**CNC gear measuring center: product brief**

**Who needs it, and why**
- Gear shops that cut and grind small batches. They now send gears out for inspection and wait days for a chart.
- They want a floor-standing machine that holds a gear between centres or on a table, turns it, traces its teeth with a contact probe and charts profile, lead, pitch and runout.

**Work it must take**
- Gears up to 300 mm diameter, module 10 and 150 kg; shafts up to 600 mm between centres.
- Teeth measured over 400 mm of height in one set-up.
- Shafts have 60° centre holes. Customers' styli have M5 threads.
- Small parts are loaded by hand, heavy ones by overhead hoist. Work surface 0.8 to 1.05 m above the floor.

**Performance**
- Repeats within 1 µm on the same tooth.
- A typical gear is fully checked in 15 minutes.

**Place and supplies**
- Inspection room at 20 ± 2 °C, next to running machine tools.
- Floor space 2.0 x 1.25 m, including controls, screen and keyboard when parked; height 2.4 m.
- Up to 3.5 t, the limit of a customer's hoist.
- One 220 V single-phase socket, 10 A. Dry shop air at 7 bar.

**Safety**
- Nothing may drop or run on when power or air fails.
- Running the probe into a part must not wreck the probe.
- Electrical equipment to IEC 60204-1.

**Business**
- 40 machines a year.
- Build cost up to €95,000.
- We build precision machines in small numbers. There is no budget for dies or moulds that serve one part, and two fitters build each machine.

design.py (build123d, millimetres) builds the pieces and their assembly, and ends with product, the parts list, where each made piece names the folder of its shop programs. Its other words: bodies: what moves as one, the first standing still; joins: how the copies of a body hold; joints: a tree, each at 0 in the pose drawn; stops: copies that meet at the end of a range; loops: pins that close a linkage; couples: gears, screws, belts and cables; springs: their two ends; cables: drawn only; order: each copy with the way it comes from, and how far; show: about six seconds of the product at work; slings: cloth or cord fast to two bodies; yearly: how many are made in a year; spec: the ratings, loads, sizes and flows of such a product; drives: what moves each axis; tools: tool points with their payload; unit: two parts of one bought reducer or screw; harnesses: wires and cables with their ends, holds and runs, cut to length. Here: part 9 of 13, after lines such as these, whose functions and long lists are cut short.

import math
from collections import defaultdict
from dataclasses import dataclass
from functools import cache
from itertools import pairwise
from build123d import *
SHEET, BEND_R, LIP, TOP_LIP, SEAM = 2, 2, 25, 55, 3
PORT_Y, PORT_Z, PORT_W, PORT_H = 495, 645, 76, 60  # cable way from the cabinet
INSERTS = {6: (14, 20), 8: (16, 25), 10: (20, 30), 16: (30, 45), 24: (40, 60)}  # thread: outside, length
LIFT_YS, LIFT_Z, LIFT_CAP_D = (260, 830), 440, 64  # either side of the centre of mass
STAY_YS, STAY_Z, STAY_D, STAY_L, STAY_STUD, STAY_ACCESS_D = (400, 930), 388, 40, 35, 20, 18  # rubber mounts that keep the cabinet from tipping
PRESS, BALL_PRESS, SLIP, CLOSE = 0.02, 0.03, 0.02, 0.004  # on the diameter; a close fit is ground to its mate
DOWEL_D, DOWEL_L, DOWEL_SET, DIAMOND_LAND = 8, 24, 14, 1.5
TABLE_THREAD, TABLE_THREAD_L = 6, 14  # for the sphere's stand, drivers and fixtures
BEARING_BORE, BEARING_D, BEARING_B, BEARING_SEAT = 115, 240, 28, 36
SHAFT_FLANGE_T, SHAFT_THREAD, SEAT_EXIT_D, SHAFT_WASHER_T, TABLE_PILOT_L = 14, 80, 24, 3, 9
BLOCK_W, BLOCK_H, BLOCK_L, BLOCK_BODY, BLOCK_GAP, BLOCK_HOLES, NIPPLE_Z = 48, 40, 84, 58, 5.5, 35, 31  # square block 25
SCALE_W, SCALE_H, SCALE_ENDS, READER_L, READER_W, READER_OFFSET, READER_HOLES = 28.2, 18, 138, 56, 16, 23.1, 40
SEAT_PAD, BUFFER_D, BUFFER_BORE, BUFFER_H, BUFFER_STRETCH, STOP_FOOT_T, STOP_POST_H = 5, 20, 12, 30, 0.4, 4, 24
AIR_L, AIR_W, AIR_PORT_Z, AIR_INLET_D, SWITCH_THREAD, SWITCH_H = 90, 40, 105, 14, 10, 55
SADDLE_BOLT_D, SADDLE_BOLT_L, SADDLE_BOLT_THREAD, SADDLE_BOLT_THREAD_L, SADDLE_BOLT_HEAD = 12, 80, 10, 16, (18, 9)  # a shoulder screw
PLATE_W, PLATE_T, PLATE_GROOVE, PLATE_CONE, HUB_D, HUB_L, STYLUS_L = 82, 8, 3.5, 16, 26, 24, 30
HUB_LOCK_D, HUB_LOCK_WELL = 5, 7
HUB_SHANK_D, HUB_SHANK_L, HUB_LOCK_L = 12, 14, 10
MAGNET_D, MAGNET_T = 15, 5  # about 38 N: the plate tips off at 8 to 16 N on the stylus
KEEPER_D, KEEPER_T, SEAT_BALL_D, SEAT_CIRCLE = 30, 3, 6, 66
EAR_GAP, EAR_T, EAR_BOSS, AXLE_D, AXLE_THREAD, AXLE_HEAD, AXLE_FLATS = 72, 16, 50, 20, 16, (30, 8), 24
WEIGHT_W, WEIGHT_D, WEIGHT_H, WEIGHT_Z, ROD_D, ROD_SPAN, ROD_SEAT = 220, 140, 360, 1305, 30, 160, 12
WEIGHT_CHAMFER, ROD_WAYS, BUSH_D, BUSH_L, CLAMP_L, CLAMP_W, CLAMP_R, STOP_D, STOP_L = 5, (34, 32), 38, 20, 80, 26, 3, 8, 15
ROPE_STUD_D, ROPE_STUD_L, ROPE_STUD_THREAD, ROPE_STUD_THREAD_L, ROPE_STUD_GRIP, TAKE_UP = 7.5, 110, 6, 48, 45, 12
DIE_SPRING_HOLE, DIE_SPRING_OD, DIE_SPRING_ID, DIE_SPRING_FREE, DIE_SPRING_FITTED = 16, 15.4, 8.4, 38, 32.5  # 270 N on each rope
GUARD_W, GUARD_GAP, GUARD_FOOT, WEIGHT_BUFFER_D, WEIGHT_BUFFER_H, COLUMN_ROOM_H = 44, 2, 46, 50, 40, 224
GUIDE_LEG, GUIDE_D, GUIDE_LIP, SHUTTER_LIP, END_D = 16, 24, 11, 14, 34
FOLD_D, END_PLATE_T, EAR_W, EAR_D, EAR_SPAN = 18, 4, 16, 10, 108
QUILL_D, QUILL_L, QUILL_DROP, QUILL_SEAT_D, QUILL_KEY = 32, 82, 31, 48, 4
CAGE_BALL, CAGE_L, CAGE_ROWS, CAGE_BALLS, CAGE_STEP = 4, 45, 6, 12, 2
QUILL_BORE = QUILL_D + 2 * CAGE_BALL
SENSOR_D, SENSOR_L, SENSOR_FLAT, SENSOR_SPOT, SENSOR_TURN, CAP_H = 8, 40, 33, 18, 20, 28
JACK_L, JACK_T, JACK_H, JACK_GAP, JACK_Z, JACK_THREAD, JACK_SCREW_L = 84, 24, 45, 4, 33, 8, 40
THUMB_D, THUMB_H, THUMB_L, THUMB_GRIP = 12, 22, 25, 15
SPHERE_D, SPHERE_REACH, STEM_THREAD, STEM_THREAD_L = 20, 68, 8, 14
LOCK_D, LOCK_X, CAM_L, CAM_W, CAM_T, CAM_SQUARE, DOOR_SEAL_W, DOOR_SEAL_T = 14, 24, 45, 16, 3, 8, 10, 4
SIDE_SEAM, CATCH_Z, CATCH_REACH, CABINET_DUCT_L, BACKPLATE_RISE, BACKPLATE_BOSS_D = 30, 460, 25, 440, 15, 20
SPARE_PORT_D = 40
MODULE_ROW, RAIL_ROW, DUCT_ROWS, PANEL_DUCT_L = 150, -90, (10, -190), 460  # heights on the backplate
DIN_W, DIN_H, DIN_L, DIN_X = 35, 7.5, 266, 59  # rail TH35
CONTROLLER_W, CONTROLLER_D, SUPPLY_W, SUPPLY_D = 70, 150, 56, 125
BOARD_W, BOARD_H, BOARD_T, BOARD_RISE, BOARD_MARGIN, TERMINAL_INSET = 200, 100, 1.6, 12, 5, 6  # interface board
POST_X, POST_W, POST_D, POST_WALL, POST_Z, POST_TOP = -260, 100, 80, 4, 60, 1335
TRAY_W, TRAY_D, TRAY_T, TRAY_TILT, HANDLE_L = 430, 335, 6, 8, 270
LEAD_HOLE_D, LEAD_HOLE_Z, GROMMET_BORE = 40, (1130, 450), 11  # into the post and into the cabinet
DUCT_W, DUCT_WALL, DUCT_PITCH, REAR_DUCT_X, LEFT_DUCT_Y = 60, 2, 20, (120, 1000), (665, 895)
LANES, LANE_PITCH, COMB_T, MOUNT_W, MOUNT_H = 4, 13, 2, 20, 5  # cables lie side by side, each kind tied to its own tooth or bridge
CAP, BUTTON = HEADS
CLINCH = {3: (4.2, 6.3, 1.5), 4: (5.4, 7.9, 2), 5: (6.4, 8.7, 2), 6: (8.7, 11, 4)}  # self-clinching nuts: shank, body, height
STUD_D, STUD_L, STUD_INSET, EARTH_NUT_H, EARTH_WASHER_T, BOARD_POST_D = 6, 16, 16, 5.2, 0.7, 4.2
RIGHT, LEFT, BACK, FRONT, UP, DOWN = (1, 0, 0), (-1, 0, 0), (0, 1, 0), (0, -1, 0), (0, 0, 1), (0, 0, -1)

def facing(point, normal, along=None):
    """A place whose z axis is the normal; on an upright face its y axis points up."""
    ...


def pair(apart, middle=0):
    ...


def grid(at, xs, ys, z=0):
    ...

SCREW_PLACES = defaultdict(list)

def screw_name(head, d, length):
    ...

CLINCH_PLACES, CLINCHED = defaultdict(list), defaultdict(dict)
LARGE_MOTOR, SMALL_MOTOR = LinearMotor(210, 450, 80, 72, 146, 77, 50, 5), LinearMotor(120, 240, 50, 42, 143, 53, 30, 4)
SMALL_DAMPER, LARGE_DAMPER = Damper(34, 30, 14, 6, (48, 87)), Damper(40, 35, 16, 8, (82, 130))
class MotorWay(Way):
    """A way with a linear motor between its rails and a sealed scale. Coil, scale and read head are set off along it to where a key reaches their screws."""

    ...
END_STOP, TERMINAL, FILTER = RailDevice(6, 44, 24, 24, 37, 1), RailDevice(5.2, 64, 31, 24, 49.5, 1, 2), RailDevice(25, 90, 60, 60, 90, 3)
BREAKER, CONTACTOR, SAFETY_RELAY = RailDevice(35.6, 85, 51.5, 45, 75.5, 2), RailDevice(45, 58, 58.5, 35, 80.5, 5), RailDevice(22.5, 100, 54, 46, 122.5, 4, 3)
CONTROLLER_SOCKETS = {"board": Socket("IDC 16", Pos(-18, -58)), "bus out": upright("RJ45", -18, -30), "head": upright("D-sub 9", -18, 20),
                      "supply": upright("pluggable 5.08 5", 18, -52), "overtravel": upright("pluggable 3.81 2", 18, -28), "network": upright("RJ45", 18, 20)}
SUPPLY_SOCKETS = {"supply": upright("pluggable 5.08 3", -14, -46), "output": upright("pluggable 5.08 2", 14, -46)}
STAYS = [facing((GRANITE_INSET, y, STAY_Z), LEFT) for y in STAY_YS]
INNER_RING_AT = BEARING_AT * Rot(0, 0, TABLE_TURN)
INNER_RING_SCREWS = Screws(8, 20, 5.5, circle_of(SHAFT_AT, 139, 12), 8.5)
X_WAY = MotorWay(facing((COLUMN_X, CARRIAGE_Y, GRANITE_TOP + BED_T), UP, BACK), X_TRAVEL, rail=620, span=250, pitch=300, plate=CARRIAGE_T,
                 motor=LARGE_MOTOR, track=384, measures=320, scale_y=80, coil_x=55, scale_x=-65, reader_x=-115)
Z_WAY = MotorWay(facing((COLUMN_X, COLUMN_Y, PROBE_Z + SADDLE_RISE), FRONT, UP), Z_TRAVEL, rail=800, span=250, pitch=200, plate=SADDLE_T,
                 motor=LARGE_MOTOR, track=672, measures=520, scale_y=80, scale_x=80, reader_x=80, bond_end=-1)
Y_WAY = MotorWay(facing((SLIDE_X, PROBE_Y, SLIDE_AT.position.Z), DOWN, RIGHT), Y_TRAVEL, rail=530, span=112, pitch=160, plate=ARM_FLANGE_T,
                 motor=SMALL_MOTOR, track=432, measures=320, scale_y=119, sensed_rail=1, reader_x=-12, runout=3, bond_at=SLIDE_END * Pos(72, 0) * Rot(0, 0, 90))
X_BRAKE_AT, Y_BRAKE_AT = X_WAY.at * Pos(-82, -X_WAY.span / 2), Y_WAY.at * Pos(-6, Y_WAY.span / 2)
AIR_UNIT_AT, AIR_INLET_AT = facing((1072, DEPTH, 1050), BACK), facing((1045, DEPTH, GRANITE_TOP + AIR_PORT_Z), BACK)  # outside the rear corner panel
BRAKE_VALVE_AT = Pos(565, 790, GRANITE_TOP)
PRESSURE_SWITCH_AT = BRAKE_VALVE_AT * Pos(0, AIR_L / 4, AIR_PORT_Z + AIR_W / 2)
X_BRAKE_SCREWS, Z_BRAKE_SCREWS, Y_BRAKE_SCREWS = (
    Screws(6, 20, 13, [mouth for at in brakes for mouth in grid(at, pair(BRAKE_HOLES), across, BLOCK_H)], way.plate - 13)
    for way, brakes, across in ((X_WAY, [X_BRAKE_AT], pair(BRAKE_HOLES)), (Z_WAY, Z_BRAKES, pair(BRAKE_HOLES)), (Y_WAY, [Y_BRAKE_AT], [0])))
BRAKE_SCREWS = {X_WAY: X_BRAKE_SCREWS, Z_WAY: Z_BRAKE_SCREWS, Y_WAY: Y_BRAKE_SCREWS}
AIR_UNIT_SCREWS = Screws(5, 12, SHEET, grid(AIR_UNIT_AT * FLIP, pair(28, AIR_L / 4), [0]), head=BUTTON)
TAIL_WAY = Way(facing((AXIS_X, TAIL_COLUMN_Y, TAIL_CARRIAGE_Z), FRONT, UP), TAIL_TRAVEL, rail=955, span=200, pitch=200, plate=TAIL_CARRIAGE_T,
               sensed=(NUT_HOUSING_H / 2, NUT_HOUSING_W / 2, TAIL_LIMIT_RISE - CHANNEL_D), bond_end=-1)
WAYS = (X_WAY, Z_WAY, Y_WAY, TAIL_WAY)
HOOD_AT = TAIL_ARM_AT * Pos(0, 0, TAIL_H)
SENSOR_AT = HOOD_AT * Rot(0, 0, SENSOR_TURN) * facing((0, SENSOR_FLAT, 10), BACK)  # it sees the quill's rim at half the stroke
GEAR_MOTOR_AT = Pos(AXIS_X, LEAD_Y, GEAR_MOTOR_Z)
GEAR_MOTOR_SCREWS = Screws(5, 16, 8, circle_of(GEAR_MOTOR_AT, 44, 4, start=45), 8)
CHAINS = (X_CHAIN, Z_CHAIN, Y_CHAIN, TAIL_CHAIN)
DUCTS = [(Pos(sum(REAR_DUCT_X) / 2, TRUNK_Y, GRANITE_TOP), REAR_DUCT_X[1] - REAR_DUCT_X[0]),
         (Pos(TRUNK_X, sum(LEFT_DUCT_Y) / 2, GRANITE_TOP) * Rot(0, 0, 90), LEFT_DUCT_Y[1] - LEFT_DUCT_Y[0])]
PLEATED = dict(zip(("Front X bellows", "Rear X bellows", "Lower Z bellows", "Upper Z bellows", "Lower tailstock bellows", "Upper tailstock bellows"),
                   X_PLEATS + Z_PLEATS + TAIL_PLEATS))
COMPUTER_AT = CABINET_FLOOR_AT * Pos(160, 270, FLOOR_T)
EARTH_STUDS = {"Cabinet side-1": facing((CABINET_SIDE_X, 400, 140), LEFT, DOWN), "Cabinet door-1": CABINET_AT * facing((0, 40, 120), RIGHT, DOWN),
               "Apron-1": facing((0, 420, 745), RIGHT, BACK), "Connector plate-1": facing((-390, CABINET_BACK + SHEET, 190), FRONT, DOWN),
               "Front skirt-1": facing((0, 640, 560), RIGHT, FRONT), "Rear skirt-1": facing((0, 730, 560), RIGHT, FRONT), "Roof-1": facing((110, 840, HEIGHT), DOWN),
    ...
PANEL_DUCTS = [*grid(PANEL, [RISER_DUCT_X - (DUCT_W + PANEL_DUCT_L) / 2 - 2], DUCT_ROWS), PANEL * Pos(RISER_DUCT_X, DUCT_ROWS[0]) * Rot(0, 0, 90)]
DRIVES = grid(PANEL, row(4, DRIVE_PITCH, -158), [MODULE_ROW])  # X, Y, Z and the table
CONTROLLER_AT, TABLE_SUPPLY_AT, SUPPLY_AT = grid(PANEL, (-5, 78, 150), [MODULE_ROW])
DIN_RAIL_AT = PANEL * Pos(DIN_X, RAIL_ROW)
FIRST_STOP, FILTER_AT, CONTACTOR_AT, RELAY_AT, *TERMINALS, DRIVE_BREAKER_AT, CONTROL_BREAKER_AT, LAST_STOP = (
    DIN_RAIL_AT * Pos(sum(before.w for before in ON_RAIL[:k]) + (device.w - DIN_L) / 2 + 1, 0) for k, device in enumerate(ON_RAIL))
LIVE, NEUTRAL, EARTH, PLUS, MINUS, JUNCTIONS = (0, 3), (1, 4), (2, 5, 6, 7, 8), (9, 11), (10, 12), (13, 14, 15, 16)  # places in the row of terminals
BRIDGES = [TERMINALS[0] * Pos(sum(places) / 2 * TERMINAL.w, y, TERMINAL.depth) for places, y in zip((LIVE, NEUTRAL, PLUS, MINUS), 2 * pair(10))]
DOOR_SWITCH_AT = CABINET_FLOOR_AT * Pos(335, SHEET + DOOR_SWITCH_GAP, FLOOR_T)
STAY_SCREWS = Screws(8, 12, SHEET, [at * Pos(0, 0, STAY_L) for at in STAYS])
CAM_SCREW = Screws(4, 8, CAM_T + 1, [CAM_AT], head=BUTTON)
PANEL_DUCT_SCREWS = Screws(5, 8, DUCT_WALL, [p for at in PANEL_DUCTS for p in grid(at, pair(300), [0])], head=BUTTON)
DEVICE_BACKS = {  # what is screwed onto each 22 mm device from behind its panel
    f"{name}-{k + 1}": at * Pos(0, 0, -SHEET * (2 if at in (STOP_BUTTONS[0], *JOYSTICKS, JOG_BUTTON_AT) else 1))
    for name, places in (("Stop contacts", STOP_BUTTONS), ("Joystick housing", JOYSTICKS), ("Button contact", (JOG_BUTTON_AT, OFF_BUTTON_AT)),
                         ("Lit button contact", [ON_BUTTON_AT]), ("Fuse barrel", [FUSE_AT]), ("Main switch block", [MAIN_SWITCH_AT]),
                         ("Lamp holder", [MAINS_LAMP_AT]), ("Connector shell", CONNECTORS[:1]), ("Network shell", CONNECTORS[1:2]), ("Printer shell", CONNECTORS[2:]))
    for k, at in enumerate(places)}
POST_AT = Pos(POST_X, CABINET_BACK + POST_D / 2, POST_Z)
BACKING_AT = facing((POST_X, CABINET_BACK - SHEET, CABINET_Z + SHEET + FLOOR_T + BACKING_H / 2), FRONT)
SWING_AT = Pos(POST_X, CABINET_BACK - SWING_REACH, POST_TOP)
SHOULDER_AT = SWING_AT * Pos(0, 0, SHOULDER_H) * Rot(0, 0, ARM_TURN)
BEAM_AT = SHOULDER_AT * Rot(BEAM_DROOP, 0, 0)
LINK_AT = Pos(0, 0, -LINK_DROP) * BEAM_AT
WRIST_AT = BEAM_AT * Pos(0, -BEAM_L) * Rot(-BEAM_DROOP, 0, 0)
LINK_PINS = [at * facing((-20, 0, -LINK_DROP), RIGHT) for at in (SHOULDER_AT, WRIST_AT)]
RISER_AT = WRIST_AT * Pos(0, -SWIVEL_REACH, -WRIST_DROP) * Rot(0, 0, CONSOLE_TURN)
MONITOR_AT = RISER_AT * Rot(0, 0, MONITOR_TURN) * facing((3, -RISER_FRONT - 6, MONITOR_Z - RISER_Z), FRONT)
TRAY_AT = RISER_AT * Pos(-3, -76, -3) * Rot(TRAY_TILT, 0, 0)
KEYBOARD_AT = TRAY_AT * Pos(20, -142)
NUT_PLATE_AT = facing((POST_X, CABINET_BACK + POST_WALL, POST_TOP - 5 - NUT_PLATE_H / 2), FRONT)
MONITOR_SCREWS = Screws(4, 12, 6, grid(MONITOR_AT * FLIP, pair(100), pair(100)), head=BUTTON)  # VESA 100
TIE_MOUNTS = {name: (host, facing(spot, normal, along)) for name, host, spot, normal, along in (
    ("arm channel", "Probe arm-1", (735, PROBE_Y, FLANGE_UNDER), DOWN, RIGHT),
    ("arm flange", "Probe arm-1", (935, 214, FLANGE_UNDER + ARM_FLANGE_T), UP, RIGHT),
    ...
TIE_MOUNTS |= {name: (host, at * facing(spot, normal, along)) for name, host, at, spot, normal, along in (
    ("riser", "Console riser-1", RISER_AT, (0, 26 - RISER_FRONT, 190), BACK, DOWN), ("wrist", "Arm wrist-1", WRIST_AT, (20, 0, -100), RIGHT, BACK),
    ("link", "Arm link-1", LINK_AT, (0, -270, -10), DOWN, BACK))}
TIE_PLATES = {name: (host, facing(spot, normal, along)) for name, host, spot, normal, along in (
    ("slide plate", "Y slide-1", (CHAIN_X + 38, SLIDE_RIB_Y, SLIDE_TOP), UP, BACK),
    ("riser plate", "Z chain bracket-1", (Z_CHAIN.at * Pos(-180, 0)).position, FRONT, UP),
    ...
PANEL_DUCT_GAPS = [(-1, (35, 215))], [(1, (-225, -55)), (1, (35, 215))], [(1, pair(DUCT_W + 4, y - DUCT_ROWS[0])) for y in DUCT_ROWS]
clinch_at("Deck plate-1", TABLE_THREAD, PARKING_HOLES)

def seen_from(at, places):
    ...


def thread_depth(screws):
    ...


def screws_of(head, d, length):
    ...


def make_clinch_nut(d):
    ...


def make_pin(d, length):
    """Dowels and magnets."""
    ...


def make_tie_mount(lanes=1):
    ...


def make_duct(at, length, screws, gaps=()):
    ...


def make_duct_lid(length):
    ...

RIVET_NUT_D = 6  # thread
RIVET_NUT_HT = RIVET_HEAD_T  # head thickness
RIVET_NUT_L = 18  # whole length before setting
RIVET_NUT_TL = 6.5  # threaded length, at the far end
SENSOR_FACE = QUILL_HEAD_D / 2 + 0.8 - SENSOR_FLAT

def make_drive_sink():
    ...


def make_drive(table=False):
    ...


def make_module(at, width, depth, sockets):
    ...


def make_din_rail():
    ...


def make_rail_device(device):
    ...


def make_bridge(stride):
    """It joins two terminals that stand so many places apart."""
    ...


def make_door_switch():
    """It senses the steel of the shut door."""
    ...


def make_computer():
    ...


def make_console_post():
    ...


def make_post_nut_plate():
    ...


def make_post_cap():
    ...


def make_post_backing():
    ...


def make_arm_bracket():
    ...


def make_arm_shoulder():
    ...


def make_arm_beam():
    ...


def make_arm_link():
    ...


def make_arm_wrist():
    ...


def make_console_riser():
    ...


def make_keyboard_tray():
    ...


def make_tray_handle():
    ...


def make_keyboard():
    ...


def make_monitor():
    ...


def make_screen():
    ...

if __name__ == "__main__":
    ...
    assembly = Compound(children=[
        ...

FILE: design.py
        PANEL_DUCTS[0] * make_duct(PANEL_DUCTS[0], PANEL_DUCT_L, PANEL_DUCT_SCREWS, PANEL_DUCT_GAPS[0]),  # Panel duct-1
        PANEL_DUCTS[1] * make_duct(PANEL_DUCTS[1], PANEL_DUCT_L, PANEL_DUCT_SCREWS, PANEL_DUCT_GAPS[1]),  # Lower panel duct-1
        PANEL_DUCTS[2] * make_duct(PANEL_DUCTS[2], PANEL_DUCT_L, PANEL_DUCT_SCREWS, PANEL_DUCT_GAPS[2]),  # Upright panel duct-1
        *[at * make_duct_lid(PANEL_DUCT_L) for at in PANEL_DUCTS],  # Panel duct lid
        *[at * make_drive_sink() for at in DRIVES[:3]],  # Servo drive sink
        *[at * make_drive() for at in DRIVES[:3]],  # Servo drive
        DRIVES[3] * make_drive_sink(),  # Table drive sink-1
        DRIVES[3] * make_drive(table=True),  # Table drive-1
        TABLE_SUPPLY_AT * make_module(TABLE_SUPPLY_AT, SUPPLY_W, SUPPLY_D, SUPPLY_SOCKETS),  # Table supply-1
        SUPPLY_AT * make_module(SUPPLY_AT, SUPPLY_W, SUPPLY_D, SUPPLY_SOCKETS),  # Power supply-1
        CONTROLLER_AT * make_module(CONTROLLER_AT, CONTROLLER_W, CONTROLLER_D, CONTROLLER_SOCKETS),  # Motion controller-1
        DIN_RAIL_AT * make_din_rail(),  # Mounting rail-1
        *[at * make_rail_device(END_STOP) for at in (FIRST_STOP, LAST_STOP)],  # End stop
        FILTER_AT * make_rail_device(FILTER),  # Mains filter-1
        *[at * make_rail_device(BREAKER) for at in (DRIVE_BREAKER_AT, CONTROL_BREAKER_AT)],  # Breaker
        CONTACTOR_AT * make_rail_device(CONTACTOR),  # Contactor-1
        RELAY_AT * make_rail_device(SAFETY_RELAY),  # Safety relay-1
        *[TERMINALS[k] * make_rail_device(TERMINAL) for k in LIVE + PLUS + JUNCTIONS],  # Terminal
        *[TERMINALS[k] * make_rail_device(TERMINAL) for k in NEUTRAL + MINUS],  # Return terminal
        *[TERMINALS[k] * make_rail_device(TERMINAL) for k in EARTH],  # Earth terminal
        *[at * make_bridge(3) for at in BRIDGES[:2]],  # Mains bridge
        *[at * make_bridge(2) for at in BRIDGES[2:]],  # Supply bridge
        DOOR_SWITCH_AT * make_door_switch(),  # Door switch-1
        *[at * make_tie_mount() for _, at in TIE_MOUNTS.values()],  # Tie mount
        *[at * make_tie_mount(LANES) for _, at in TIE_PLATES.values()],  # Tie plate
        COMPUTER_AT * make_computer(),  # Computer-1
        POST_AT * make_console_post(),  # Console post-1
        POST_AT * Pos(0, 0, POST_TOP - POST_Z) * make_post_cap(),  # Post cap-1
        NUT_PLATE_AT * make_post_nut_plate(),  # Post nut plate-1
        BACKING_AT * make_post_backing(),  # Post backing-1
        SWING_AT * make_arm_bracket(),  # Arm bracket-1
        SHOULDER_AT * make_arm_shoulder(),  # Arm shoulder-1
        BEAM_AT * make_arm_beam(),  # Arm beam-1
        LINK_AT * make_arm_link(),  # Arm link-1
        *[at * make_pin(10 + 2 * PRESS, 40) for at in LINK_PINS],  # Link pin
        WRIST_AT * make_arm_wrist(),  # Arm wrist-1
        RISER_AT * make_console_riser(),  # Console riser-1
        TRAY_AT * make_keyboard_tray(),  # Keyboard tray-1
        TRAY_AT * facing((0, 7 - TRAY_D, -TRAY_T), RIGHT) * make_tray_handle(),  # Tray handle-1
        KEYBOARD_AT * make_keyboard(),  # Keyboard-1
        MONITOR_AT * make_monitor(),  # Monitor-1
        MONITOR_AT * make_screen(),  # Screen-1
        *screws_of(CAP, 4, 16),  # Cap screw M4x16
        *screws_of(CAP, 4, 20),  # Cap screw M4x20
        *screws_of(CAP, 4, 25),  # Cap screw M4x25
        *screws_of(CAP, 4, 30),  # Cap screw M4x30
        *screws_of(CAP, 5, 16),  # Cap screw M5x16
        *screws_of(CAP, 5, 20),  # Cap screw M5x20
        *screws_of(CAP, 5, 30),  # Cap screw M5x30
        *screws_of(CAP, 5, 50),  # Cap screw M5x50
        *screws_of(CAP, 6, 16),  # Cap screw M6x16
        *screws_of(CAP, 6, 20),  # Cap screw M6x20
        *screws_of(CAP, 6, 25),  # Cap screw M6x25
        *screws_of(CAP, 6, 35),  # Cap screw M6x35
        *screws_of(CAP, 6, 50),  # Cap screw M6x50
        *screws_of(CAP, 8, 12),  # Cap screw M8x12
        *screws_of(CAP, 8, 16),  # Cap screw M8x16
        *screws_of(CAP, 8, 20),  # Cap screw M8x20
        *screws_of(CAP, 8, 25),  # Cap screw M8x25
        *screws_of(CAP, 8, 30),  # Cap screw M8x30
        *screws_of(CAP, 8, 35),  # Cap screw M8x35
        *screws_of(CAP, 8, 40),  # Cap screw M8x40
        *screws_of(CAP, 8, 90),  # Cap screw M8x90
        *screws_of(CAP, 10, 25),  # Cap screw M10x25
        *screws_of(CAP, 10, 35),  # Cap screw M10x35
        *screws_of(CAP, 10, 40),  # Cap screw M10x40
        *screws_of(CAP, 12, 30),  # Cap screw M12x30
        *screws_of(CAP, 12, 55),  # Cap screw M12x55
        *screws_of(CAP, 16, 80),  # Cap screw M16x80
        *screws_of(CAP, 16, 100),  # Cap screw M16x100
        *[at * make_clinch_nut(3) for at in CLINCH_PLACES[3]],  # Clinch nut M3
        *[at * make_clinch_nut(4) for at in CLINCH_PLACES[4]],  # Clinch nut M4
        *[at * make_clinch_nut(5) for at in CLINCH_PLACES[5]],  # Clinch nut M5
        *[at * make_clinch_nut(6) for at in CLINCH_PLACES[6]],  # Clinch nut M6
        *screws_of(BUTTON, 3, 8),  # Button screw M3x8
        *screws_of(BUTTON, 4, 8),  # Button screw M4x8
        *screws_of(BUTTON, 4, 12),  # Button screw M4x12
        *screws_of(BUTTON, 5, 8),  # Button screw M5x8
        *screws_of(BUTTON, 5, 12),  # Button screw M5x12
        *screws_of(BUTTON, 6, 10),  # Button screw M6x10
        *screws_of(BUTTON, 6, 12),  # Button screw M6x12
        *screws_of(BUTTON, 6, 16),  # Button screw M6x16
        *screws_of(BUTTON, 6, 20),  # Button screw M6x20
    ])


# ---------------------------------------------------------------- Product
CREAM, CHARCOAL, WHITE, BLUE, CASTING = "#ded6c0 paint", "#34373d paint", "#e6e6e2 paint", "#1552a3 paint", "#8b9299 paint"
IRON, STEEL, SHEET_STEEL, ALUMINIUM = "cast iron GJL-300", "mild steel S235", "steel DC01", "aluminium 6061-T6"
PITCHES = {3: 0.5, 4: 0.7, 5: 0.8, 6: 1, 8: 1.25, 10: 1.5, 12: 1.75, 15: 1, 16: 2, 22: 1.5, 24: 3, 80: 2}
WAY_NAMES = ("X", "Z", "Y", "Tailstock")
WORK_KG = 181
PROBING_FORCE, CENTRE_FORCE, TAIL_THRUST = 5, 195, 850  # newtons at the head's full deflection, at the quill's stop and at the lead nut; estimates


def point(at, x=0, y=0, z=0):
    return [round(v, 3) for v in (at * Pos(x, y, z)).position]


def axis_of(at):
    return [round(v, 6) for v in at.z_axis.direction]


def thread(d, z0, z1, male=False, at=Pos(), pitch=None):
    return {"male": male, "d": d, "pitch": pitch or PITCHES[d], "from": point(at, z=z0), "to": point(at, z=z1)}


def threads_for(at, screws):
    return [thread(screws.d, 0, -thread_depth(screws), at=mouth) for mouth in seen_from(at, screws.mouths)]


def made(material, finish, *names, **more):
    return {name: {"folder": name.lower().replace(" ", "_"), "material": material, "finish": finish, **more} for name in names}


def bought(what, material, finish, grams, *threads, **more):
    return {"bought": what, "material": material, "finish": finish, "grams": grams, **({"threads": list(threads)} if threads else {}), **more}


def copies(name, count, first=1):
    return [f"{name}-{k}" for k in range(first, first + count)]


BLOCK_THREADS = [thread(6, 0, -8, at=at) for at in grid(Pos(), pair(BLOCK_HOLES), pair(BLOCK_HOLES), BLOCK_H)]
DEVICE_THREAD = thread(22, 0, -18, True)
NIPPLE_THREAD, NIPPLE_PORT = thread(6, 0, -5.5, True), thread(6, 0, -8, at=X_WAY.blocks[0].inverse() * X_WAY.nipples[0])


def way_pieces(name, way):
    guide = f"profile rail and carriage 25, standard, {way.rail} long, 26.5 kN"
    pieces = {f"{name} rail": bought(guide, "bearing steel", "ground steel", round(3.21 * way.rail)),
              f"{name} block": bought(guide, "bearing steel", "ground steel", 510, *BLOCK_THREADS, NIPPLE_PORT)}
    if isinstance(way, MotorWay):
        large = way.motor is LARGE_MOTOR
        motor = f"linear motor {way.motor.force} N, peak {way.motor.peak} N, coil {way.motor.coil_l} x {way.motor.coil_w}, track {way.track}"
        gauge = f"linear scale slim, measures {way.measures}, 0.1 micron, absolute"
        pieces |= {f"{name} magnet track": bought(motor, "steel and NdFeB magnet", "nickel", round((4.07 if large else 2.54) * way.track)),
                   f"{name} motor coil": bought(motor, "steel, copper and epoxy", "black plastic", 1500 if large else 900, *threads_for(way.coil_at, way.coil_screws)),
                   f"{name} scale": bought(gauge, "aluminium", "aluminium", round(0.4 * (way.measures + SCALE_ENDS))),
                   f"{name} read head": bought(gauge, "zinc", "dark grey paint", 81)}
    return pieces


def profile_damper(size, grams):
    return bought("axial profile damper {} x {} with its screw M{}, stroke {}, {} J, {} J in an emergency".format(size.d, size.length, size.thread, size.stroke, *size.joules),
                  "TPE, steel screw", "black plastic", grams, thread(size.thread, 0, -2 * size.thread, True))


def pleated_cover(cover):
    # Only the pleats give; the end plates are stiff
    return bought(f"flat pleated way cover {cover.width} x {FOLD_D}, {cover.folds} folds, with end plates, fitted {cover.length:.0f} long", "rubber coated fabric",
                  "#15161a plastic", round(cover.width * (0.2 + 0.02 * cover.folds)), flexible=True)


def drag_chain(chain):
    # Its links roll between two bodies; it is drawn as one piece and listed with one of them
    link, length = chain.link, chain.length
    return bought(f"drag chain {link.inside_h} x {link.inside_w} inside, radius {chain.radius}, {round(length / link.pitch)} links, with end brackets", "PA6-GF30",
                  "black plastic", round(length * link.h * link.w / 3200))


TABLE_BEARING = "bolted crossed roller bearing 115 x 240 x 28, static 135 kN"
ENCODER = "hollow shaft angle encoder 170 x 40, bore 90, 0.15 arcsecond, 5 V"
TORQUE_MOTOR = "frameless torque motor 115 x 50, bore 72, 8.2 N m, Hall sensors"
LEAD_SET = "lead screw Tr20 x 4 with bronze flange nut, thread 840 long"
FIXED_SUPPORT, FREE_SUPPORT = "fixed bearing block BK15 with paired bearings 7002, 70 x 48, axis 28 high", "free screw support BF15, block 70 x 48, axis 28 high"
GEAR_MOTOR = "planetary gear motor 56 mm, 24 V, 230 rpm, 1.6 N m"
CABINET_FOOT = "levelling foot M12 x 50, base 50, 450 kg"
SCANNING_HEAD = "3D scanning probe head 80 x 80 on its quick-release mount, 2.5 mm each way, 12 V"
SPHERE = "calibration sphere 20, grade 5, on a stem M8"
CENTRE_BEARING = "angular contact ball bearing 71901 AC P2, 12 x 24 x 6, sealed, matched back to back with light preload"
DUCT_LENGTHS = {"Rear": DUCTS[0][1], "Left": DUCTS[1][1], "Cabinet": CABINET_DUCT_L, "Panel": PANEL_DUCT_L}
DOOR_CATCH = "magnetic catch 50 x 15, strike plate 40 x 12, 6 kg"
DOOR_PULL = "snap-in flush pull 88 x 44 with a quarter-turn key lock"
CHAIN_PLATES = [f"{name} chain {part}" for name in WAY_NAMES for part in ("bracket", "carrier")][1:]
STOP_BUTTON, JOYSTICK = "emergency stop 22 mm with yellow disc, 40 mm head, twist release, 2 NC", "two-axis joystick 22 mm, spring return, 5 V"
MAIN_SWITCH, HOUR_METER = "lockable rotary main switch 16 A, 2-pole, 22 mm fixing", "hour meter 230 V 1 W, 50 mm snap-in"
BLACK_BUTTON, GREEN_BUTTON = "push button 22 mm, black, momentary, 1 NO 1 NC", "push button 22 mm, green, lit 24 V, momentary, 2 NO"
MAINS_LAMP, FUSE_HOLDER, CONNECTOR = "signal lamp 22 mm, red, 230 V 1 W", "panel fuse holder 22 mm with 2 A fuse", "circular panel connector M22, 250 V 16 A"
NETWORK_CONNECTOR, PRINTER_CONNECTOR = (f"circular panel connector M22, {kind} feed-through" for kind in ("RJ45", "USB-A"))
SERVO_DRIVE, TABLE_DRIVE = "servo drive 0.4 kW, 230 V, 2.8 A, 40 x 168 x 170", "servo drive 48 V DC, 16 A, 45 A peak, 40 x 168 x 170"
HINGE, HEX_KEY = "weld-on steel piano hinge 40 x 500", "T-handle hex key 5 mm"
CONSOLE_ARM = "gas-balanced monitor and keyboard arm with friction pivots, 13 kg"

PIECES = {
    **made("granite", "granite", "Granite base"),
    **{name: entry for d, (_, length) in INSERTS.items()
       for name, entry in made("stainless steel 303", "stainless steel", f"Insert M{d}", threads=[thread(d, 0, -length)]).items()},
    **made("stainless steel 303", "stainless steel", "Cover standoff"),
    **made(IRON, CASTING, "Spindle support", "Spindle housing", "X bed", "X carriage", "Measuring column", "Z saddle", "Y slide", "Probe arm", "Pulley bracket",
           "Tailstock column", "Tailstock carriage"),
    **made(IRON, CREAM, "Tailstock arm"),
    **made("aluminium A356", CREAM, "Tailstock cover"),
    **made("alloy steel 42CrMo4", "ground steel", "Spindle shaft"),
    **made("steel C45", "blackened steel", "Rotor hub"),
    **made("case-hardening steel 16MnCr5", "ground steel", "Quill"),

    **made("alloy steel 42CrMo4", "blackened steel", "Table", "Quill sleeve"),
    **made("tool steel O1", "ground steel", "Lower centre", "Upper centre"),
    **made("hardened shaft steel", "ground steel", "Guide rod"),
    **made(ALUMINIUM, "aluminium", "Motor seat", "Motor gland", "Read head spacer", "Pulley", "Motor bracket", "Grease block", "Y striker"),
    **made("phosphor bronze", "bronze", "Slotted bush"),
    **made(ALUMINIUM, "aluminium", "Spring cap", threads=[thread(SENSOR_D, 0, SENSOR_FACE, at=HOOD_AT.inverse() * SENSOR_AT, pitch=1)]),
    **made(SHEET_STEEL, "zinc steel", "X chain tray", *CHAIN_PLATES, "Rope guard", "Shutter stay"),
    **made(ALUMINIUM, WHITE, "Probe collar"),
    **made(ALUMINIUM, "black anodised", "Change plate"),
    **made(ALUMINIUM, CREAM, "Small rack"),
    **made("aluminium 5052-H32", WHITE, "Head sleeve", "Shutter frame", "Wiper frame"),
    **made("aluminium 5052-H32", "#c4c4c6 paint", "Jog plate"),
    **made("structural steel S355", BLUE, "Stylus rack"),
    **made("steel C45", "blackened steel", "Pulley axle", "Pulley spacer", "Pulley washer", "Centre spacer", "Rope clamp", "Levelling spacer", "Indicator pad", "Keeper disc"),
    **made("steel C45", "blackened steel", "Pad pillar", "Sphere stand", "Sphere wedge", "Jack block", "Stop post", "X stop", "Nut housing"),
    **made("steel C45", "blackened steel", "Upper Z stop", "Lower Z stop", "Front Y stop", "Rear Y stop", "Rope hitch"),
    **made(STEEL, "red paint", "Transport strap"),
    **made("spring steel", "steel", "Quill spring"),
    **made(STEEL, CHARCOAL, "Counterweight", "Shutter bracket", "Frame foot", "Frame post", "Front frame tube", "Right frame tube", "Rear frame tube",
           "Left frame tube", "Tailstock frame tube", "Probe frame tube", "Panel boss", "Roof spacer"),
    **made(STEEL, CREAM, "Console post", "Post cap", "Post backing", "Post nut plate", "Backplate boss", "Cabinet floor", "Deck plate"),
    **made(SHEET_STEEL, CHARCOAL, "Front skirt", "Rear skirt"),
    **made(SHEET_STEEL, CREAM, "Apron", "Jog pocket", "Probe wall", "Tailstock wall", "Front panel", "Corner panel", "Left panel", "Right panel",
           "Rear panel", "Roof", "Probe fascia", "Tailstock fascia", "X bellows guide", "X bellows end", "Tailstock bellows guide", "Tailstock bellows end",
           "Cabinet shell", "Cabinet side", "Catch bracket", "Cabinet brow", "Cabinet door", "Cabinet top", "Cabinet lid", "Lid hook", "Connector plate"),
    **made("galvanised steel DX51D", "zinc steel", "Backplate"),
    **made("FR4", "green", "Interface board"),
    **made("rubber NBR", "#7c8088 plastic", "Deck mat", "Mat strip"),
    **made("rubber NBR", "black rubber", "Sleeve wiper"),
    **{piece: entry for name, way in zip(WAY_NAMES, WAYS) for piece, entry in way_pieces(name, way).items()},
    **{screw_name(*size): {"bought": "{} M{}x{}".format(*size)} for size in SCREW_PLACES},
    **{name: pleated_cover(cover) for name, cover in PLEATED.items()},
    **{f"{name} drag chain": drag_chain(chain) for name, chain in zip(WAY_NAMES, CHAINS)},
    **{f"{name} chain comb": bought(f"strain relief comb for a drag chain {chain.link.inside_w} wide, {LANES} teeth", "PA6-GF30", "black plastic", chain.link.inside_w // 14)
       for name, chain in zip(WAY_NAMES, CHAINS)},
    **{f"{name} duct{part}": bought(f"slotted cable duct {DUCT_W} x {DUCT_W} with lid, {length} long", "PVC", "grey plastic", round(length * grams))
       for part, grams, lengths in (("", 0.4, DUCT_LENGTHS | dict.fromkeys(("Lower panel", "Upright panel"), PANEL_DUCT_L)), (" lid", 0.12, DUCT_LENGTHS))
       for name, length in lengths.items()},
    **dict.fromkeys(("Block nipple", "Grease nipple"), bought("grease nipple M6, DIN 71412 A, straight", "zinc steel", "zinc steel", 3.1, NIPPLE_THREAD)),
    "Grease fitting": bought("push-in lubrication fitting M6 for 4 mm tube, straight, 80 bar", "brass", "nickel", 7.9, thread(6, 0, -5, True)),
    "Dowel pin": {"bought": f"ISO2338 {DOWEL_D}x{DOWEL_L}"},
    "Diamond pin": bought(f"diamond locating pin {DOWEL_D} x {DOWEL_L}, shank m6, head g6", "hardened steel", "ground steel", 8),
    "Quill key": {"bought": f"ISO2338 {QUILL_KEY}x6"},
    "Jack screw": {"bought": f"ISO4026 M{JACK_THREAD}x{JACK_SCREW_L}"},
    "Jack lock nut": {"bought": f"ISO4032 M{JACK_THREAD}"},
    "Hub set screw": {"bought": f"ISO4026 M{HUB_LOCK_D}x{HUB_LOCK_L}"},
    "Weight buffer": bought(f"urethane ring buffer {ROD_D + 1} x {WEIGHT_BUFFER_D} x {WEIGHT_BUFFER_H}", "rubber PU", "#c8752a plastic", 52),
    "Spindle washer": bought("conical spring washer 80.5 x 104 x 3, drawn pressed flat", "spring steel", "blackened steel", 80),
    "Rope stop": bought("swaged stop sleeve for 4 mm wire rope, 8 x 15", "copper", "copper", 5),
    "Rope stud": bought(f"swaged threaded end M{ROPE_STUD_THREAD} for 4 mm wire rope, {ROPE_STUD_L} long", "stainless steel", "stainless steel", 26,
                        thread(ROPE_STUD_THREAD, 0, ROPE_STUD_THREAD_L, True)),
    "Rope spring": bought(f"die spring heavy duty, hole 16, rod 8, {DIE_SPRING_FREE} long, 48.5 N/mm, fitted at {DIE_SPRING_FITTED}", "spring steel", "red paint", 18.8),
    "Rope nut": bought(f"prevailing torque flange nut M{ROPE_STUD_THREAD}, DIN 6927", "zinc steel", "zinc steel", 3.5, thread(ROPE_STUD_THREAD, 0, 7.3)),
    "Lead screw circlip": bought("shaft circlip DIN 471 15 x 1, groove 14.3 x 1.1", "spring steel", "blackened steel", 0.718),
    "Preload sensor": bought("inductive proximity sensor M8 x 1, 40 long, range 2, 24 V", "stainless steel", "stainless steel", 12,
                             thread(SENSOR_D, SENSOR_FACE, SENSOR_FACE + SENSOR_L - 6, True, pitch=1)),
    "Sensor nut": bought("thin hexagon nut M8 x 1, ISO 8675", "brass", "nickel", 3, thread(SENSOR_D, 0, 4, pitch=1)),
    "Head mount": bought(SCANNING_HEAD, "aluminium", "black paint", 200),
    "Isolator": bought("levelling machine mount 160, elastomer pad, jack screw M24, 1500 kg", "steel", "dark grey paint", 3600, thread(24, 0, 45, True)),
    "Table bearing outer ring": bought(TABLE_BEARING, "bearing steel", "ground steel", 3971),
    "Table bearing inner ring": bought(TABLE_BEARING, "bearing steel", "ground steel", 2829,
                                       *(thread(8, 0, -BEARING_B, at=at) for at in seen_from(INNER_RING_AT, INNER_RING_SCREWS.mouths))),
    "Encoder body": bought(ENCODER, "aluminium", "aluminium", 1400),
    "Encoder hub": bought(ENCODER, "steel", "ground steel", 1000),
    "Spindle nut": bought("precision lock nut M80 x 2", "steel", "blackened steel", 600, thread(SHAFT_THREAD, 0, -22)),
    "Torque rotor": bought(TORQUE_MOTOR, "steel ring with neodymium magnets", "nickel", 683),
    "Torque stator": bought(TORQUE_MOTOR, "laminated silicon steel", "steel", 1097),
    "Torque windings": bought(TORQUE_MOTOR, "copper, potted", "copper", 370),
    "Torque motor leads": bought(TORQUE_MOTOR, "copper wire in ptfe, glass-epoxy board", "green", 5),
    "Pinion": bought("work piece: pinion, 22 teeth, on its arbor", "steel", "ground steel", 520, prop=True),
    "Buffer": bought(f"urethane ring buffer {BUFFER_BORE} x {BUFFER_D} x {BUFFER_H}", "rubber PU", "#c8752a plastic", 7),
    "Y damper": profile_damper(SMALL_DAMPER, 24),
    **dict.fromkeys(("X damper", "Z damper"), profile_damper(LARGE_DAMPER, 42)),
    "Saddle bolt": bought(f"shoulder screw {SADDLE_BOLT_D} x {SADDLE_BOLT_L}, thread M{SADDLE_BOLT_THREAD}", "steel", "blackened steel", 97,
                          thread(SADDLE_BOLT_THREAD, 0, -SADDLE_BOLT_THREAD_L, True)),
    "Limit switch": bought("inductive proximity sensor 26 x 22 x 24, range 4, 24 V, NC", "PBT-GF30", "#e07b1a plastic", 24),
    **dict.fromkeys(("X brake", "Z brake"), bought("spring-set rail clamp 25, opened by air at 5.5 bar, holds 750 N", "steel", "nickel", 620,
                                                   *threads_for(X_BRAKE_AT, X_BRAKE_SCREWS))),
    "Y brake": bought("narrow spring-set rail clamp 25, opened by air at 5.5 bar, holds 400 N", "steel", "nickel", 480, *threads_for(Y_BRAKE_AT, Y_BRAKE_SCREWS)),
    "Air unit": bought("air service unit G1/8: lockable dump valve, filter regulator 6 bar with gauge", "aluminium", "aluminium", 450,
                       *threads_for(AIR_UNIT_AT, AIR_UNIT_SCREWS)),
    "Brake valve": bought("3/2 solenoid valve 24 V 2 W on a manifold with four push-in outlets", "aluminium", "aluminium", 480,
                          thread(SWITCH_THREAD, 0, -10, at=BRAKE_VALVE_AT.inverse() * PRESSURE_SWITCH_AT, pitch=1)),
    "Pressure switch": bought("pressure switch M10 x 1, 1 to 10 bar, 24 V, set to open under 5.7 bar", "zinc steel", "zinc steel", 85,
                              thread(SWITCH_THREAD, 0, -8, True, pitch=1)),
    "Air inlet": bought("bulkhead push-in union 6, M14 x 1", "brass", "nickel", 28, thread(AIR_INLET_D, 0, -22, True, pitch=1)),
    "Air inlet nut": bought("bulkhead nut M14 x 1", "brass", "nickel", 3, thread(AIR_INLET_D, 0, 4, pitch=1)),
    "Scanning head": bought(SCANNING_HEAD, "aluminium", "black paint", 1000),
    "Head magnet": {"bought": f"MAGNET {MAGNET_D}x{MAGNET_T}"},
    "Stylus hub": bought(f"five-way stylus centre M5, shank {HUB_SHANK_D}", "titanium", "stainless steel", 55, thread(5, HUB_L, HUB_L - 8)),
    "Stylus": bought("stylus M5, 30 long, 2 mm ruby ball on a carbide stem", "stainless steel", "stainless steel", 9, thread(5, 0, -6, True)),
    "Foot lock nut": {"bought": "ISO4032 M12"},
    "Axle nut": {"bought": f"ISO7040 M{AXLE_THREAD}"},
    "Pulley bearing inner ring": {"bought": "BEARING 6004"},
    "Pulley bearing outer ring": {"bought": "BEARING 6004"},
    "Ball cage": bought(f"ball cage {QUILL_D} x {QUILL_BORE} x {CAGE_L} for a preloaded guide, balls grade 5", "brass and bearing steel", "brass", 125),
    "Centre bearing inner ring": bought(CENTRE_BEARING, "bearing steel", "ground steel", 4),
    "Centre bearing outer ring": bought(CENTRE_BEARING, "bearing steel", "ground steel", 7),
    "Centre washer": bought("wide washer 5.3 x 15 x 1.2", "steel", "zinc steel", 1.5),
    "Weight bush": bought(f"sintered bronze bush {ROD_D} x {BUSH_D} x {BUSH_L}", "sintered bronze", "bronze", 57),
    "Lead screw": bought(LEAD_SET, "steel C45", "steel", 1850, thread(15, -37, -50, True)),
    "Lead nut": bought(LEAD_SET, "bronze", "bronze", 420),
    "Fixed support": bought(FIXED_SUPPORT, "steel C45", "blackened steel", 508),
    "Fixed support inner ring": bought(FIXED_SUPPORT, "bearing steel", "ground steel", 55),
    "Lead screw lock nut": bought("precision lock nut M15 x 1", "steel", "blackened steel", 25, thread(15, 0, -10)),
    "Free support": bought(FREE_SUPPORT, "steel C45", "blackened steel", 336),
    "Free support inner ring": bought(FREE_SUPPORT, "bearing steel", "ground steel", 31),
    "Coupling": bought("bellows coupling 30 x 35, clamp hubs 12 and 12", "aluminium", "aluminium", 50),
    "Gear motor": bought(GEAR_MOTOR, "steel and zinc", "steel", 650, *threads_for(GEAR_MOTOR_AT, GEAR_MOTOR_SCREWS)),
    "Gear motor can": bought(GEAR_MOTOR, "zinc steel", "zinc steel", 900),
    "Gear motor shaft": bought(GEAR_MOTOR, "steel C45", "steel", 35),
    "Tailstock rocker": bought("rocker switch 22 x 30, up-off-down, 24 V", "PA6", "black plastic", 14),
    "Drive switch": bought("rocker switch 32 x 42, 2-pole, 16 A", "PA6", "black plastic", 25),
    "Rivet nut": bought("blind rivet nut M6, flat head, sheet 3-5.5, steel", "zinc steel", "zinc steel", 4.7,
                        thread(RIVET_NUT_D, RIVET_NUT_HT + RIVET_NUT_TL - RIVET_NUT_L, RIVET_NUT_HT - RIVET_NUT_L)),
    "Sphere stem": bought(SPHERE, "steel", "blackened steel", 95, thread(STEM_THREAD, 0, -10, True)),
    "Calibration sphere": bought(SPHERE, "bearing steel", "chrome", 33),
    "Thumb screw": bought(f"knurled thumb screw M{TABLE_THREAD} x {THUMB_L}, head {THUMB_D} x {THUMB_H}", "stainless steel", "stainless steel", 25,
                          thread(TABLE_THREAD, 0, -THUMB_L, True)),
    "Key handle": bought(HEX_KEY, "PP", "#e8a912 plastic", 42),
    "Key blade": bought(HEX_KEY, "steel", "blackened steel", 18),
    "Loop key": bought("loop-handle hex key 3 mm", "steel", "blackened steel", 20),
    **{name: bought(unit, material, finish, grams, thread(22, 0, -20)) for name, unit, material, finish, grams in (
        ("Stop contacts", STOP_BUTTON, "PA6", "grey plastic", 32), ("Joystick housing", JOYSTICK, "PA6", "black plastic", 35),
        ("Button contact", BLACK_BUTTON, "PA6", "grey plastic", 32), ("Lit button contact", GREEN_BUTTON, "PA6", "grey plastic", 40),
        ("Fuse barrel", FUSE_HOLDER, "PA6", "black plastic", 15), ("Main switch block", MAIN_SWITCH, "PA6", "grey plastic", 85),
        ("Lamp holder", MAINS_LAMP, "PA6", "black plastic", 15), ("Connector shell", CONNECTOR, "brass", "nickel", 40),
        ("Network shell", NETWORK_CONNECTOR, "brass", "nickel", 40), ("Printer shell", PRINTER_CONNECTOR, "brass", "nickel", 40))},
    "Stop button body": bought(STOP_BUTTON, "PA6", "#e9c413 plastic", 16, DEVICE_THREAD),
    "Stop button head": bought(STOP_BUTTON, "PA6", "red plastic", 14),
    "Joystick base": bought(JOYSTICK, "PA6", "black plastic", 25, DEVICE_THREAD),
    "Joystick lever": bought(JOYSTICK, "PA6", "black plastic", 18),
    "Black button": bought(BLACK_BUTTON, "PA6", "black plastic", 20, DEVICE_THREAD),
    "Green button": bought(GREEN_BUTTON, "PA6", "#2fbf71 plastic", 20, DEVICE_THREAD),
    "Mains lamp": bought(MAINS_LAMP, "PC", "#8e1c1c plastic", 20, DEVICE_THREAD),
    "Fuse holder": bought(FUSE_HOLDER, "PA6", "black plastic", 15, DEVICE_THREAD),
    **{name: bought(unit, "brass", "nickel", 45, DEVICE_THREAD)
       for name, unit in (("Connector", CONNECTOR), ("Network connector", NETWORK_CONNECTOR), ("Printer connector", PRINTER_CONNECTOR))},
    "Hour meter": bought(HOUR_METER, "ABS", "#25272b plastic", 70),
    "Hour meter dial": bought(HOUR_METER, "aluminium", "aluminium", 10),
    "Main switch body": bought(MAIN_SWITCH, "PA6", "#e9b213 plastic", 70, DEVICE_THREAD),
    "Main switch knob": bought(MAIN_SWITCH, "PA6", "#8e1c1c plastic", 25),
    "Door pull": bought(DOOR_PULL, "ABS", "black plastic", 20),
    "Door lock": bought(DOOR_PULL, "zinc", "black paint", 18, thread(CAM_SCREW.d, CAM_T - 0.2, -thread_depth(CAM_SCREW))),
    "Lock cam": bought(f"straight cam {CAM_L} for a quarter-turn lock, square {CAM_SQUARE}", "steel", "zinc steel", 18),
    "Cam washer": bought("wide washer 4.3 x 12 x 1", "steel", "zinc steel", 0.8),
    "Door seal": bought(f"self-adhesive EPDM sponge strip {DOOR_SEAL_W} x {DOOR_SEAL_T}, cut to length and mitred", "foam", "black rubber", 5),
    "Door catch": bought(DOOR_CATCH, "ABS", "white plastic", 4.1),
    "Door catch magnet": bought(DOOR_CATCH, "ferrite magnet between mild steel poles", "zinc steel", 15.5),
    "Port frame": bought(f"snap-in cable entry frame for a cut-out {PORT_W} x {PORT_H}", "PA6", "black plastic", 6),
    "Snap bushing": bought(f"snap bushing for a {LEAD_HOLE_D} hole, panel {POST_WALL}", "PA6", "black plastic", 3),
    "Lifting hole cap": bought(f"snap-in blanking cap for a {LIFT_CAP_D} hole, panel {SHEET}", "PA6", "black plastic", 9),
    "Spare port cap": bought(f"snap-in blanking cap for a {SPARE_PORT_D} hole, panel {SHEET}", "PA6", "grey plastic", 4),
    "Cabinet stay": bought(f"rubber-metal mount {STAY_D} x {STAY_L}, stud and nut M8", "steel and rubber NR", "black rubber", 95,
                           thread(STAY_SCREWS.d, 0, -STAY_STUD, True), threads_for(STAYS[0], STAY_SCREWS)[0]),
    **{f"Clinch nut M{d}": {"bought": f"CLINCH M{d}"} for d in CLINCH},
    **dict.fromkeys(("Earth stud", "Lid stud"), {"bought": f"STUD M{STUD_D}x{STUD_L}"}),
    "Earth nut": {"bought": f"ISO4032 M{STUD_D}"},
    **dict.fromkeys(("Earth lock nut", "Lid nut"), bought(f"hexagon nut M{STUD_D} with captive toothed washer", "zinc steel", "zinc steel", 2.8,
                                                          thread(STUD_D, EARTH_WASHER_T, EARTH_WASHER_T + EARTH_NUT_H))),
    "Earth washer": bought("serrated lock washer DIN 6798 A 6.4", "spring steel", "zinc steel", 0.3),
    "Board standoff": {"bought": f"STANDOFF M3x{BOARD_RISE}"},
    "Seat ball": {"bought": f"BALL {SEAT_BALL_D}"},
    "Hinge fixed leaf": bought(HINGE, STEEL, CREAM, 190),
    "Hinge door leaf": bought(HINGE, STEEL, CREAM, 160),
    "Cabinet mat": bought("fine-ribbed rubber matting 3 mm, cut to size", "rubber", "#8c8580 plastic", 1400),
    "Weld nut": bought("hexagon weld nut M12", STEEL, CREAM, 14, thread(12, 0, 10.8)),
    "Cabinet foot": bought(CABINET_FOOT, "zinc steel", "zinc steel", 72, thread(12, 0, 50, True)),
    "Cabinet foot base": bought(CABINET_FOOT, "PA6", "black plastic", 12),
    "Filter fan": bought("screw-on exhaust filter fan 148 x 148, 55 m3/h, 230 V 19 W", "ABS V0", "black plastic", 1000),
    "Inlet filter": bought("screw-on inlet filter 148 x 148", "ABS V0", "black plastic", 250),
    "Servo drive sink": bought(SERVO_DRIVE, "aluminium", "aluminium", 400),
    "Servo drive": bought(SERVO_DRIVE, "PC-ABS V0", "dark grey plastic", 600),
    "Table drive sink": bought(TABLE_DRIVE, "aluminium", "aluminium", 400),
    "Table drive": bought(TABLE_DRIVE, "PC-ABS V0", "dark grey plastic", 450),
    "Table supply": bought("enclosed power supply 110/230 V to 48 V, 320 W", "aluminium", "aluminium", 1100),
    "Motion controller": bought("four-axis motion controller with probe interface, 24 V 30 W", "aluminium", "aluminium", 1400),
    "Power supply": bought("enclosed power supply 110/230 V to 24 V, 240 W", "aluminium", "aluminium", 900),
    "Mounting rail": bought(f"top hat rail TH35 x 7.5, {DIN_L} long", "steel", "zinc steel", 100),
    "Mains filter": bought("rail-mounted mains filter 250 V 10 A", "PA6", "grey plastic", 300),
    "Breaker": bought("rail-mounted circuit breaker, 2-pole, C6, 230 V", "PA6", "white plastic", 220),
    "Contactor": bought("rail-mounted contactor 9 A, mirror contact, coil 24 V", "PA6", "dark grey plastic", 380),
    "Safety relay": bought("rail-mounted two-channel safety relay, 24 V 2 W, two outputs at once and two delayed 0.5 s", "PA6", "#e9c413 plastic", 190),
    "Terminal": bought("rail terminal with four clamps, 2.5 mm2 24 A", "PA6-GF30 V0", "grey plastic", 13),
    "Return terminal": bought("rail terminal with four clamps, 2.5 mm2 24 A, blue", "PA6-GF30 V0", "blue plastic", 13),
    "Earth terminal": bought("rail earth terminal with four clamps, 2.5 mm2, bonded to the rail", "PA6-GF30 V0", "#6ab023 plastic", 17),
    "End stop": bought("snap-on end stop for rail TH35, 6 wide", "PA6", "dark grey plastic", 5),
    "Mains bridge": bought("plug-in terminal bridge, pins 1 and 4, 24 A", "PA6", "red plastic", 3),
    "Supply bridge": bought("plug-in terminal bridge, pins 1 and 3, 24 A", "PA6", "red plastic", 2),
    "Door switch": bought("fail-safe inductive door interlock sensor 40 x 40 x 66, range 15, 24 V", "PBT-GF30", "#e9c413 plastic", 150),
    "Tie mount": bought(f"cable tie mount {MOUNT_W} x {MOUNT_W} for bonding, ties up to 4.8", "PA6", "black plastic", 0.9),
    "Tie plate": bought(f"cable tie mount for {LANES} bundles side by side, for bonding, ties up to 4.8", "PA6", "black plastic", 2.9),
    "Split grommet": bought(f"split rubber grommet {LEAD_HOLE_D - 4}, for a bundle of {GROMMET_BORE}", "rubber", "black rubber", 13),
    "Computer": bought("tower computer 110/230 V 250 W", "steel", "black paint", 9000),
    "Arm bracket": bought(CONSOLE_ARM, "aluminium", "black paint", 500),
    "Arm shoulder": bought(CONSOLE_ARM, "aluminium", "black paint", 500),
    "Arm beam": bought(CONSOLE_ARM, "aluminium", "black paint", 2600),
    "Arm link": bought(CONSOLE_ARM, "steel", "black paint", 700),
    "Link pin": bought("press-fit pin 10 u6 x 40", "steel", "ground steel", 24),
    "Arm wrist": bought(CONSOLE_ARM, "aluminium", "black paint", 700),
    "Console riser": bought(CONSOLE_ARM, "aluminium", "#2e2d31 paint", 1700),
    "Keyboard tray": bought(CONSOLE_ARM, "aluminium", "black paint", 1600),
    "Tray handle": bought(CONSOLE_ARM, "aluminium", "#45464c paint", 150),
    "Keyboard": bought("USB keyboard with touch pad, 5 V", "ABS", "#2a2b2e plastic", 900),
    "Monitor": bought("19 inch monitor, VESA 100, 110/230 V 25 W", "ABS", "black plastic", 2800, *threads_for(MONITOR_AT, MONITOR_SCREWS)),
    "Screen": bought("19 inch monitor, VESA 100, 110/230 V 25 W", "PC", "#a9c6d6 plastic", 500),
}


def put(names, way=UP, travel=100):
    return {"put": [names] if isinstance(names, str) else names, "from": list(way), "travel": travel}


def put_by(names, *path):
    return {"put": [names] if isinstance(names, str) else names, "path": [list(move) for move in path]}


def put_each(names, places, travel):
    """One step for each direction in which the places look."""
    ways = defaultdict(list)
    for name, place in zip(names, places):
        ways[tuple(axis_of(place))].append(name)
    return [put(group, way, travel) for way, group in ways.items()]


def fasten(*groups):
    return [step for screws in groups for step in put_each(screws.names, screws.mouths, screws.length + screws.sink + 2)]


def group(name, first, *steps):
    return {"group": name, "steps": [{"put": [first] if isinstance(first, str) else first}, *steps]}


BRAKES = {X_WAY: ["X brake-1"], Z_WAY: copies("Z brake", 2), Y_WAY: ["Y brake-1"], TAIL_WAY: []}


def lay_way(way):
    k = WAYS.index(way)
    name, out, along = WAY_NAMES[k], axis_of(way.at), [round(v) for v in way.at.x_axis.direction]
    steps = [put(copies(f"{name} rail", 2), out), *fasten(way.rail_screws),
             *(put(names, along, way.rail) for names in (copies(f"{name} block", 2), *BRAKES[way], copies(f"{name} block", 2, 3))),
             *put_each(copies("Block nipple", 4, 4 * k + 1), way.nipples, 10), put(copies("Limit switch", 2, 2 * k + 1), out), *fasten(way.limit_screws)]
    if isinstance(way, MotorWay):
        steps += [put(f"{name} magnet track-1", out), *fasten(way.track_screws), put(f"{name} motor coil-1", out),
                  group(f"{name} gauge", [f"{name} scale-1", f"{name} read head-1"], put(f"Read head spacer-{k + 1}", out), *fasten(way.reader_screws)),
                  put(f"@{name} gauge", out), *fasten(way.scale_screws)]
    return steps


def damped(stop, screws, dampers, way):
    """An end stop gets its dampers on the bench."""
    return [group(f"{stop} with dampers", stop, put(dampers, way, 20)), *fit(f"@{stop} with dampers", screws)]


def riding_on(way):
    """What a way's moving member carries of its guides, drag chain, motor and scale."""
    k = WAYS.index(way)
    name = WAY_NAMES[k]
    names = [*copies(f"{name} block", 4), *copies("Block nipple", 4, 4 * k + 1), f"{name} chain carrier-1", *CLINCHED[f"{name} chain carrier-1"],
             f"{name} chain comb-2", *names_of(way.block_screws, CHAINS[k].moving_screws)]
    if isinstance(way, MotorWay):
        names += [f"{name} drag chain-1", f"{name} motor coil-1", f"{name} read head-1", f"Read head spacer-{k + 1}", *BRAKES[way],
                  *names_of(way.coil_screws, way.reader_screws, way.spacer_screws, BRAKE_SCREWS[way])]
    return names


def fit_device(names, back, *onward):
    out = axis_of(DEVICE_BACKS[back])
    return [put(names, out, 40), put_by(back, [-25 * v for v in out], *onward)]


def seat_balls(k):
    return copies("Seat ball", 3, 3 * k - 2)


def nuts_into(host):
    return put_each(CLINCHED[host], CLINCHED[host].values(), 2 * SHUTTER_LIP if host == "Shutter frame-1" else 4)


def with_nuts(*hosts):
    """Sheets that get their clinch nuts and their earth stud before they are fitted, and their tie mounts unless they are still to be welded."""
    return [group(f"{host} with nuts", host, *nuts_into(host), *(earth_point(host) if host in EARTH_STUDS else []),
                  *([] if host in ("Deck plate-1", "Cabinet floor-1") else stick_holders(host))) for host in hosts]


def earth_point(host):
    """A stud with the nut that its ring terminals lie on. Where the fitted sheet hides the stud, the lock nut comes with it, and is tightened while the sheet is held off."""
    k, out = list(EARTH_STUDS).index(host) + 1, axis_of(EARTH_STUDS[host])
    return [put(f"Earth stud-{k}", [-v for v in out], 20), put(f"Earth nut-{k}", out, 15), *([] if host in TOWER_STUDS + CABINET_STUDS else lock_nuts(host))]


def lock_nuts(*hosts):
    return put_each([f"Earth lock nut-{list(EARTH_STUDS).index(host) + 1}" for host in hosts], [EARTH_STUDS[host] for host in hosts], 15)

def holders_on(*hosts):
    return [HOLDERS[name] for name, (host, _) in (TIE_MOUNTS | TIE_PLATES).items() if host in hosts]


def stick_holders(*hosts, off=8, way_in=None):
    """They are bonded to the finished piece; way_in leads to those that lie in a hollow."""
    steps = put_each(holders_on(*hosts), [at for host, at in (TIE_MOUNTS | TIE_PLATES).values() if host in hosts], off)
    return [put_by(step["put"], [off * v for v in step["from"]], way_in) for step in steps] if way_in else steps


def with_holders(host, way):
    """A carriage hides its tie mounts: the leads of its coil and read head are tied to them before it goes onto its blocks."""
    return [group(f"{host} with mounts", host, *stick_holders(host)), put(f"@{host} with mounts", way)]


def chain_end(chain, moving, *path):
    """The comb goes into an end bracket, and the screws through both."""
    return [put_by(f"{WAY_NAMES[CHAINS.index(chain)]} chain comb-{1 + moving}", *path), put_by((chain.moving_screws if moving else chain.screws).names, *path)]
